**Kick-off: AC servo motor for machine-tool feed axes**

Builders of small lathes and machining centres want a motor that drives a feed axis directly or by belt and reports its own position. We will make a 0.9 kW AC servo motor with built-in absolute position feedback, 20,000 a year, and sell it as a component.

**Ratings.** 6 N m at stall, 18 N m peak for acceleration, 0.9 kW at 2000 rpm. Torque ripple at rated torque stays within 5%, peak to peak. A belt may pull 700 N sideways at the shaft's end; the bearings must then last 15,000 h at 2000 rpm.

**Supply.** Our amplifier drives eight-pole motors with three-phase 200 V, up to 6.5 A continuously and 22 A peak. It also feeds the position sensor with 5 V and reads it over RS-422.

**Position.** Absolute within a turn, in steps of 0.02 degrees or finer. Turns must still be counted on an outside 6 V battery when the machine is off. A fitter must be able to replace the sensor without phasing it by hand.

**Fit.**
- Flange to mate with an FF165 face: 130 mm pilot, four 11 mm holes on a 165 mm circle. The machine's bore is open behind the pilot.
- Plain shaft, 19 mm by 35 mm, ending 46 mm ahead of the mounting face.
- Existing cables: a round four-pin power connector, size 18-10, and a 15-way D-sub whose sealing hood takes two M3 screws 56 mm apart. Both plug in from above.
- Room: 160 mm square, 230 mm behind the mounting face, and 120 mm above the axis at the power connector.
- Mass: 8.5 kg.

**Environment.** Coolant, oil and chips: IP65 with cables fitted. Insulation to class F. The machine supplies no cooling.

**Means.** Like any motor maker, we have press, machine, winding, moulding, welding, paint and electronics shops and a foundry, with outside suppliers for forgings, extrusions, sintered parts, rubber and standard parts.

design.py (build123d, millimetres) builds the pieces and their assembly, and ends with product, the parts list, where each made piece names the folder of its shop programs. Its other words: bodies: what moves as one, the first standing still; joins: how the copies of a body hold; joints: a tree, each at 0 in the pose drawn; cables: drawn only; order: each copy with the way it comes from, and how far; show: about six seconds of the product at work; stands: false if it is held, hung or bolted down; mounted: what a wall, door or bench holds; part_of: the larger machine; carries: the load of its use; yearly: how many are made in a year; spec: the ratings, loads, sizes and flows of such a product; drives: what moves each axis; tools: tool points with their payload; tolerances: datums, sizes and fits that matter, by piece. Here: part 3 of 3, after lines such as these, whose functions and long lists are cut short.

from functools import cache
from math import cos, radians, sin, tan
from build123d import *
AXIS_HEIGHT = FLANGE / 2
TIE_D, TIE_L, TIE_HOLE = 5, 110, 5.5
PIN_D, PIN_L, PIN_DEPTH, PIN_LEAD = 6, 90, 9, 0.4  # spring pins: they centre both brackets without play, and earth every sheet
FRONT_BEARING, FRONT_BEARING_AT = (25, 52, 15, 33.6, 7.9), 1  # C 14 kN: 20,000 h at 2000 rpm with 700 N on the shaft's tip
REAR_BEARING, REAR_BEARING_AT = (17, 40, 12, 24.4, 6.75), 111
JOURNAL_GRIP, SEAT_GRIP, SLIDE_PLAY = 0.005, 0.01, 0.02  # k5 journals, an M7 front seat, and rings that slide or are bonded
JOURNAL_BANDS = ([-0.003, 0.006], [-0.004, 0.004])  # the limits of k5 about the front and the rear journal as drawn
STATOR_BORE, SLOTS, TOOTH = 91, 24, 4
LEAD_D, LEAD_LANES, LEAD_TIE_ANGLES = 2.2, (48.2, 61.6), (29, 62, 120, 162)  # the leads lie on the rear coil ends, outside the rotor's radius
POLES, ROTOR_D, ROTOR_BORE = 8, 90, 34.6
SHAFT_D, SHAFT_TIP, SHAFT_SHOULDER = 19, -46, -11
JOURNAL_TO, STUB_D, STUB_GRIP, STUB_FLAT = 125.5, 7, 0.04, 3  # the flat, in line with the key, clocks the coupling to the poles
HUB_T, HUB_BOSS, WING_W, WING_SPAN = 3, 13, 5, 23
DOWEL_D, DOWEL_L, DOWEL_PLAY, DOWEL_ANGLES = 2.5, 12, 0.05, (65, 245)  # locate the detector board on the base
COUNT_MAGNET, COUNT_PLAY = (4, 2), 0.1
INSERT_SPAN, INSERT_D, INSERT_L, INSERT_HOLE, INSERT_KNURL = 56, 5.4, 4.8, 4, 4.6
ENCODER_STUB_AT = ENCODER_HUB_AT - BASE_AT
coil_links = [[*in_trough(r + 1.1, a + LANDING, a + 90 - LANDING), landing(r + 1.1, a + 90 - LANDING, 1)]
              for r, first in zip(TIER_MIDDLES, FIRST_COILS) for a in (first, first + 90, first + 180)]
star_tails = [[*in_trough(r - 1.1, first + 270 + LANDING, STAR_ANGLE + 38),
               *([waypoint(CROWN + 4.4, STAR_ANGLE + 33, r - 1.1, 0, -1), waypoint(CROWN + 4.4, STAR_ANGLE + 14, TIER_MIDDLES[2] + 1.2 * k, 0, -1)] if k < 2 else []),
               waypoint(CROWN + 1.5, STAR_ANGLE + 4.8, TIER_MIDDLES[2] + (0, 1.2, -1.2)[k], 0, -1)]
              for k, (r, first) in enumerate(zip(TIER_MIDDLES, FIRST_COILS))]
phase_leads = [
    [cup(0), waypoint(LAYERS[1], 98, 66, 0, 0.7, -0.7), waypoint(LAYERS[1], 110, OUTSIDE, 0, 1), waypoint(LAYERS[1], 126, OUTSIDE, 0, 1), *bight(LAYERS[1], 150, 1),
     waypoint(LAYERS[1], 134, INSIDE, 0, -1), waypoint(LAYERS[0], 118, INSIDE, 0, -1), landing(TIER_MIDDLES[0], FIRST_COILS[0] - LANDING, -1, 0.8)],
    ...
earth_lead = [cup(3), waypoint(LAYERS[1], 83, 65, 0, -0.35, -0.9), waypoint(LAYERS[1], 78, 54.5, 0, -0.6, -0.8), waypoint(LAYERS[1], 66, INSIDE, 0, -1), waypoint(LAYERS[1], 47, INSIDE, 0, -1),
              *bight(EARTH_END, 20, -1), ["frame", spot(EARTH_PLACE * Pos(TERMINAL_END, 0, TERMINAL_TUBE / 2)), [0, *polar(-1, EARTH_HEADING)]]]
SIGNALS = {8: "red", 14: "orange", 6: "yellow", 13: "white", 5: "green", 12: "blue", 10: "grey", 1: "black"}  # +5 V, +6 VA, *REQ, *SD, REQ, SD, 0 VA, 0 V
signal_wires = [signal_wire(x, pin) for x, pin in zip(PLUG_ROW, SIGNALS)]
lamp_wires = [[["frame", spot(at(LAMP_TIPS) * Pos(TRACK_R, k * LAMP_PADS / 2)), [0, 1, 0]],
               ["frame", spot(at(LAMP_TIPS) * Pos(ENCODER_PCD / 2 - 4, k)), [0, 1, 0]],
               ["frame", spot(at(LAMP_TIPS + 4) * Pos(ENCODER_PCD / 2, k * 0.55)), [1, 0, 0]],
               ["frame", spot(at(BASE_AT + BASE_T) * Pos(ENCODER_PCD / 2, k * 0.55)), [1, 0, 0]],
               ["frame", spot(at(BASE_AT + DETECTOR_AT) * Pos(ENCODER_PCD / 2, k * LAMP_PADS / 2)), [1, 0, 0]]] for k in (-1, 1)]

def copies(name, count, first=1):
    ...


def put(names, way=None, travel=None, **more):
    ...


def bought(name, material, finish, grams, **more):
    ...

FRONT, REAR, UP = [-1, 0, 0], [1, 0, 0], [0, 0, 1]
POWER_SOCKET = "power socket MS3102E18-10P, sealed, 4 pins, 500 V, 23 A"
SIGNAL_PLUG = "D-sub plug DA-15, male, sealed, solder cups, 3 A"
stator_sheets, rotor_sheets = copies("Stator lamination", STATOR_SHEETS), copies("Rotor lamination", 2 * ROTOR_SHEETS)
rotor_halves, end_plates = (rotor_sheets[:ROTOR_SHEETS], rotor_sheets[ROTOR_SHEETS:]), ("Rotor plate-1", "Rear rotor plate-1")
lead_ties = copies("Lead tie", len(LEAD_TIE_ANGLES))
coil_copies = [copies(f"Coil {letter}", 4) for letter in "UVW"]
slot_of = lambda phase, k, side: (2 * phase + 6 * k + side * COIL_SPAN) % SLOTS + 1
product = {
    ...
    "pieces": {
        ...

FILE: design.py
        "Counter magnet": bought("disc magnet {} x {}, samarium cobalt, magnetised across its diameter".format(*COUNT_MAGNET), "samarium cobalt", "nickel", 0.2),
        "Board dowel": {"bought": f"ISO2338 {DOWEL_D}x{DOWEL_L}"},
        "Board link": bought("board-to-board connector, stacking pin header 2x5, 2 mm pitch, 6 mm high, 1 A, to 125 C", "brass", "black plastic", 0.5),
        "Board spacer": bought("round spacer M2.5 x 6, bore 2.7, outside 5, aluminium", "aluminium", "aluminium", 0.2),
        "Board screw": {"bought": "ISO7045 M2.5x20"},
        "Signal header": bought("wire-to-board connector header, 2 mm pitch, 8 ways, keyed, 2 A, to 125 C", "PA6-GF30", "white plastic", 0.4),
        "Harness plug": bought("wire-to-board connector plug, 2 mm pitch, 8 ways, keyed, 2 A, to 125 C", "PA6-GF30", "white plastic", 0.4),
        "Cover screw": {"bought": "ISO4762 M4x12", "finish": "blackened steel"},
        "Hood insert": bought(f"knurled heat-set insert with flange, M3 x {INSERT_L}, knurl {INSERT_KNURL} for a hole of {INSERT_HOLE}", "brass", "brass", 0.3, threads=[{"male": False, "d": 3, "pitch": 0.5, "from": [0, 0, 0], "to": [0, 0, -INSERT_L]}]),
        "Signal plug": bought(SIGNAL_PLUG, "steel", "nickel", 4.5),
        "Signal insulator": bought(SIGNAL_PLUG, "PBT-GF30", "#3a2a1c plastic", 1.8),
        "Signal pin": bought(SIGNAL_PLUG, "brass", "gold", 0.1),
        "Signal seal": bought("flat panel gasket for a D-sub plug of 15 ways, nbr, 1 mm", "rubber NBR", "black rubber", 0.1),
        "Plug screw": {"bought": "TAPPING 2.9x13"},
        "Power socket": bought(POWER_SOCKET, "aluminium", "#2b2b28 paint", 22),
        "Power contact": bought(POWER_SOCKET, "brass", "silver", 1.1),

        "Socket washer": bought("spring lock washer M3, DIN 127 B, 3.1 x 6.2 x 0.8", "spring steel", "blackened steel", 0.1),
        "Socket screw": {"bought": "ISO7045 M3x10", "finish": "blackened steel"},
    },
    "bodies": {
        "frame": ["Front bracket-1"],
        "rotor": ["Shaft-1", "Key-1", "Shaft circlip-1", "Pack circlip-1", *copies("Rotor plate", 2), "Rear rotor plate-1", *rotor_sheets, *copies("Magnet", 2 * POLES),
                  *copies("Rotor rod", POLES), *copies("Balancing putty", 2), "Front bearing inner-1", "Rear bearing inner-1", *copies("Coupling hub", 2), "Coupling centre-1",
                  # The encoder's shaft has bearings of its own and is driven one to one by the coupling, whose centre floats
                  "Encoder shaft-1", *copies("Encoder bearing inner", 2), "Encoder clip-1", "Code disc-1", "Counter magnet-1"],
    },
    "joins": [
        # Liquid sealant closes the core's two seams, and locking compound secures each metal thread that has no spring washer; neither is drawn
        # The stator's sheets are bonded; varnish then fixes liners, wedges, coils and separators along their whole length, not at one place each
        *[[a, b, "glue"] for a, b in zip(stator_sheets, stator_sheets[1:])],
        # The spring pins bear on the bare punched edge of every sheet, and on the bare holes of both brackets
        *[[pin, held, "press"] for pin in copies("Stack pin", 2) for held in ("Front bracket-1", *stator_sheets, "Rear bracket-1")],
        *[[f"Slot liner-{k}", stator_sheets[0], "glue"] for k in range(1, SLOTS + 1)],
        *[[coil_copies[phase][k], f"{part}-{slot_of(phase, k, side)}", "glue"] for phase in range(3) for k in range(4) for side in (0, 1) for part in ("Slot liner", "Slot wedge")],
        *[[f"{band} separator-{k}", "Coil V-1", "glue"] for band in ("Inner", "Outer") for k in (1, 2)],
        *[[band, "Coil W-1", "glue"] for band in copies("Crown band", 2)],
        *[[f"Lacing-{k}", f"Crown band-{k}", "tie"] for k in (1, 2)],
        *[[tie, "Lacing-2", "tie"] for tie in lead_ties],
        ["Star splice-1", "Coil W-3", "glue"],
        # Each half of the rotor is a bonded stack. The pack is riveted on a mandrel, soaked in resin with its magnets against their hooks, and pressed on cold
        *[[a, b, "glue"] for half in rotor_halves for a, b in zip(half, half[1:])],
        *[[rod, "Rear rotor plate-1", "stake"] for rod in copies("Rotor rod", POLES)],
        *[[magnet, f"Rotor plate-{k // POLES + 1}", "glue"] for k, magnet in enumerate(copies("Magnet", 2 * POLES))],
        *[[plate, "Shaft-1", "press"] for plate in end_plates],
        *[[putty, plate, "glue"] for putty, plate in zip(copies("Balancing putty", 2), end_plates)],
        ["Key-1", "Shaft-1", "press"],
        ["Front bearing inner-1", "Shaft-1", "press"],
        ["Rear bearing inner-1", "Shaft-1", "press"],
        ["Front bearing outer-1", "Front bracket-1", "press"],
        ["Shaft seal-1", "Front bracket-1", "press"],  # its rubber rim and lips are drawn as fitted, not with their oversize
        *[[clip, "Shaft-1", "snap"] for clip in ("Shaft circlip-1", "Pack circlip-1")],
        ["Coupling hub-1", "Shaft-1", "press"],
        ["Coupling hub-2", "Encoder shaft-1", "press"],
        *[[ring, "Encoder shaft-1", "glue"] for ring in copies("Encoder bearing inner", 2)],
        *[[ring, "Encoder base-1", "glue"] for ring in copies("Encoder bearing outer", 2)],  # retaining compound, which cures while the spring preloads the pair
        ["Encoder clip-1", "Encoder shaft-1", "snap"],
        ["Code disc-1", "Encoder shaft-1", "glue"],
        ["Lamp holder-1", "Encoder base-1", "glue"],
        ["Lamp-1", "Lamp holder-1", "glue"],
        ["Collimating lens-1", "Lamp holder-1", "glue"],
        ["Counter magnet-1", "Encoder shaft-1", "glue"],
        *[[dowel, "Encoder base-1", "press"] for dowel in copies("Board dowel", 2)],
        ["Board link-1", "Detector board-1", "solder"],
        ["Board link-1", "Main board-1", "solder"],
        ["Signal header-1", "Main board-1", "solder"],
        ["Harness plug-1", "Signal header-1", "press"],  # held by the connector's own friction lock
        *[[insert, "Encoder cover-1", "press"] for insert in copies("Hood insert", 2)],  # melted in
        ["Label-1", stator_sheets[100], "glue"],
    ],
    "joints": [{"name": "shaft", "type": "hinge", "on": "frame", "moves": "rotor", "at": [FRONT_BEARING_AT + FRONT_BEARING[2] / 2, 0, AXIS_HEIGHT], "axis": [1, 0, 0]}],
    # Direct drive: 184 turns a phase in star and 0.74 mWb a pole (magnets at 100 C) give 6.2 N m at 5.6 A, and 18 N m at 19 A with 25 degrees of advance
    # Cogging is 2% and ripple 4% of the rated torque, peak to peak; 8 poles at 133 Hz are 2000 rpm
    # The rated torque is that at stall; at full speed it is 4.3 N m, and the peak holds to about 1400 rpm
    "drives": [{"joint": "shaft", "by": ["Coil U-1", "Magnet-1"], "rated": 6, "peak": 18, "speed": 12000, "brake": False}],
    "tools": [{"on": "Shaft-1", "at": [SHAFT_TIP, 0, AXIS_HEIGHT], "payload_kg": 70}],  # the side pull of a belt or gear, not a carried mass
    "carries": [{"on": ["Shaft-1"], "newtons": 700}],
    # Earth: contact D of the power socket -> 1.5 mm2 lead -> ring terminal and toothed washer on the rear bracket's bare boss -> stack pins -> every sheet and the front bracket
    # Encoder: amplifier's 5 V, 0.2 A -> signal plug 8 and 1 -> main board -> board link -> detector board -> lamp, 11 mA
    # Turn count: outside battery, 6 V -> signal plug 14 and 10 -> 3.3 V regulator on the main board -> Hall counter over the shaft's magnet, about 10 uA; the optics stay off
    # Phasing: key, flats and the base's uneven screws tie the encoder's hub to the poles; a coupling that is half a turn off is two whole electrical cycles off
    # Each encoder's zero is stored in its memory, with its hub held in a gauge, so that any encoder fits any motor
    # Every lead, the lamp's too, has class F insulation; the lamp itself gives off 0.02 W
    # The signal plug's pocket is sealed by the cable's hood, which screws to the two inserts and is no part of the motor
    # Position: RS-422, request on 5 and 6, data on 12 and 13. There is no brake or fan; the stop button cuts the amplifier's contactor
    "cables": [
        *[{"d": LEAD_D, "finish": f"{colour} plastic", "through": way} for colour, way in zip(("red", "white", "black", "green"), [*phase_leads, earth_lead])],
        *[{"d": 1.2, "finish": "copper", "through": way} for way in coil_links + star_tails],
        *[{"d": 1, "finish": f"{colour} plastic", "through": way} for colour, way in zip(SIGNALS.values(), signal_wires)],
        *[{"d": 0.8, "finish": f"{colour} plastic", "through": way} for colour, way in zip(("red", "black"), lamp_wires)],
    ],
    "order": [
        put("Front bracket-1"),
        put(["Front bearing outer-1", "Front bearing inner-1"], FRONT, 30),
        put("Bearing retainer-1", FRONT, 20),
        put(copies("Retainer screw", 4), FRONT, 25),
        {"group": "stator", "steps": [
            put(stator_sheets[0]),
            *[put(sheet, REAR, 5) for sheet in stator_sheets[1:]],
            put(copies("Stack pin", 2), REAR, PIN_L),
            put(copies("Slot liner", SLOTS), REAR, 90),
            put(coil_copies[2], in_place="wound"),  # coils are wound on formers and pulled in, with the bands laid between them
            put(copies("Outer separator", 2), in_place="wound"),
            put(coil_copies[1], in_place="wound"),
            put(copies("Inner separator", 2), in_place="wound"),
            put(coil_copies[0], in_place="wound"),
            put(copies("Slot wedge", SLOTS), in_place="threaded"),  # each follows its coil into the slot, before the coil ends are formed
            put(copies("Crown band", 2), in_place="wound"),
            put(copies("Lacing", 2), in_place="tied"),
            put("Star splice-1", REAR, 10)]},
        put("@stator", REAR, 30),
        {"group": "rear end", "steps": [
            put("Rear bracket-1"),
            put("Toothed washer-1", FRONT, 35),
            put("Earth terminal-1", FRONT, 35),
            put("Earth washer-1", FRONT, 35),
            put("Earth screw-1", FRONT, 40)]},
        put("@rear end", REAR, 30),
        put(copies("Tie washer", 4), FRONT, 20),
        put(copies("Tie bolt", 4), FRONT, TIE_L + 20),
        put("Socket gasket-1", UP, 10),
        put(["Power socket-1", *copies("Power contact", 4)], UP, 15),
        put(copies("Socket washer", 4), UP, 25),
        put(copies("Socket screw", 4), UP, 35),
        put(lead_ties, in_place="tied"),
        *[{"group": name, "steps": [put(half[0]), *[put(sheet, REAR, 5) for sheet in half[1:]]]} for name, half in zip(("front half", "rear half"), rotor_halves)],
        {"group": "pack", "steps": [
            put("Rotor plate-1"),
            put("@front half", REAR, 5),
            put(copies("Magnet", POLES), REAR, 40),
            put("Rotor plate-2", REAR, 5),
            put("@rear half", REAR, 5),
            put(copies("Magnet", POLES, POLES + 1), REAR, 40),
            put("Rear rotor plate-1", REAR, 5),
            put(copies("Rotor rod", POLES), FRONT, 90)]},
        {"group": "rotor", "steps": [
            put("Shaft-1"),
            put("Key-1", [0, 1, 0], 10),
            put("@pack", REAR, 112),
            put("Pack circlip-1", REAR, 32),
            put("Balancing putty-1", FRONT, 10),  # the rotor is balanced on its journals, in both end planes, to G2.5: 18 g mm in each
            put("Balancing putty-2", REAR, 10),
            put(["Rear bearing outer-1", "Rear bearing inner-1"], REAR, 20),
            put("Coupling hub-1", REAR, 5)]},
        put("@rotor", REAR, 192),
        put("Shaft circlip-1", FRONT, 52),
        put("Shaft seal-1", FRONT, 46),
        {"group": "holder", "steps": [
            put("Bearing holder-1"),
            put("Holder O-ring-1", FRONT, 30),
            put("Cover O-ring-1", REAR, 10),
            put("Wave spring-1", FRONT, 20)]},
        put("@holder", REAR, 35),
        put(copies("Holder washer", 4), REAR, 10),
        put(copies("Holder screw", 4), REAR, 25),
        put("Coupling centre-1", REAR, 30),
        {"group": "spindle", "steps": [
            put("Encoder shaft-1"),
            put("Counter magnet-1", REAR, 5),
            put(["Encoder bearing outer-2", "Encoder bearing inner-2"], FRONT, 20),
            put("Encoder spring-1", FRONT, 15),
            put(["Encoder bearing outer-1", "Encoder bearing inner-1"], FRONT, 15),
            put("Encoder clip-1", [0, -1, 0], 12)]},
        {"group": "boards", "steps": [
            put("Detector board-1"),
            put("Board link-1", REAR, 6),
            put(copies("Board spacer", 3), REAR, 6),
            put("Main board-1", REAR, 6),
            put("Signal header-1", REAR, 6)]},
        {"group": "encoder", "steps": [
            put("Encoder base-1"),
            put(copies("Board dowel", 2), REAR, 6),
            put("Lamp holder-1", FRONT, 16),
            put("Lamp-1", FRONT, 16),
            put("Collimating lens-1", REAR, 5),
            put("@spindle", REAR, 20),
            put("Coupling hub-2", FRONT, 6),
            put("Code disc-1", REAR, 5),
            put("Dust ring-1", REAR, 10),
            put("@boards", REAR, 10),
            put(copies("Board screw", 3), REAR, 25)]},
        put("@encoder", REAR, 20),
        put(copies("Base screw", 3), REAR, 35),
        put("Harness plug-1", REAR, 10),  # it hangs on the cover's wires
        {"group": "cover", "steps": [
            put("Encoder cover-1"),
            put(copies("Hood insert", 2), UP, 10),
            put("Signal seal-1", UP, 20),
            put(["Signal plug-1", "Signal insulator-1", *copies("Signal pin", 15)], UP, 25),
            put(copies("Plug screw", 2), UP, 25)]},
        put("@cover", REAR, 35),
        put(copies("Cover screw", 4), REAR, 75),
        put("Label-1", UP, 5),
    ],
    "show": [
        {"move": {"shaft": 90}, "seconds": 1},
        {"move": {"shaft": -90}, "seconds": 1},
        {"move": {"shaft": 1080}, "seconds": 2.5, "steady": True},
        {"move": {"shaft": 0}, "seconds": 1.5},
    ],
    "tolerances": {
        "Shaft": {"features": [{"at": [(bearing[0] + JOURNAL_GRIP) / 2, 0, station + bearing[2] / 2], "size": band}
                               for bearing, station, band in zip((FRONT_BEARING, REAR_BEARING), (FRONT_BEARING_AT, REAR_BEARING_AT), JOURNAL_BANDS)]},
        # Both hubs stay tight on their stubs, so that the encoder has no backlash
        "Coupling hub": {"features": [{"at": [-STUB_D / 2, 0, HUB_T / 2], "size": "H7"}]},
        "Encoder shaft": {"features": [{"at": [-(STUB_D + STUB_GRIP) / 2, 0, ENCODER_STUB_AT + HUB_T / 2], "size": "h6"}]},
    },
    "spec": {
        "grams": 8500, "size": [252, 142, 180], "volts": 200, "watts": 900, "ip": 65,
        "mates": [["Front bracket-1", "PCD 165"]],
        "loads": [{"joint": "shaft", "newton_metres": 18}, {"on": "Shaft-1", "newtons": 700, "way": [0, 0, -1], "at": [SHAFT_TIP + 2, 0, AXIS_HEIGHT]}],
    },
}
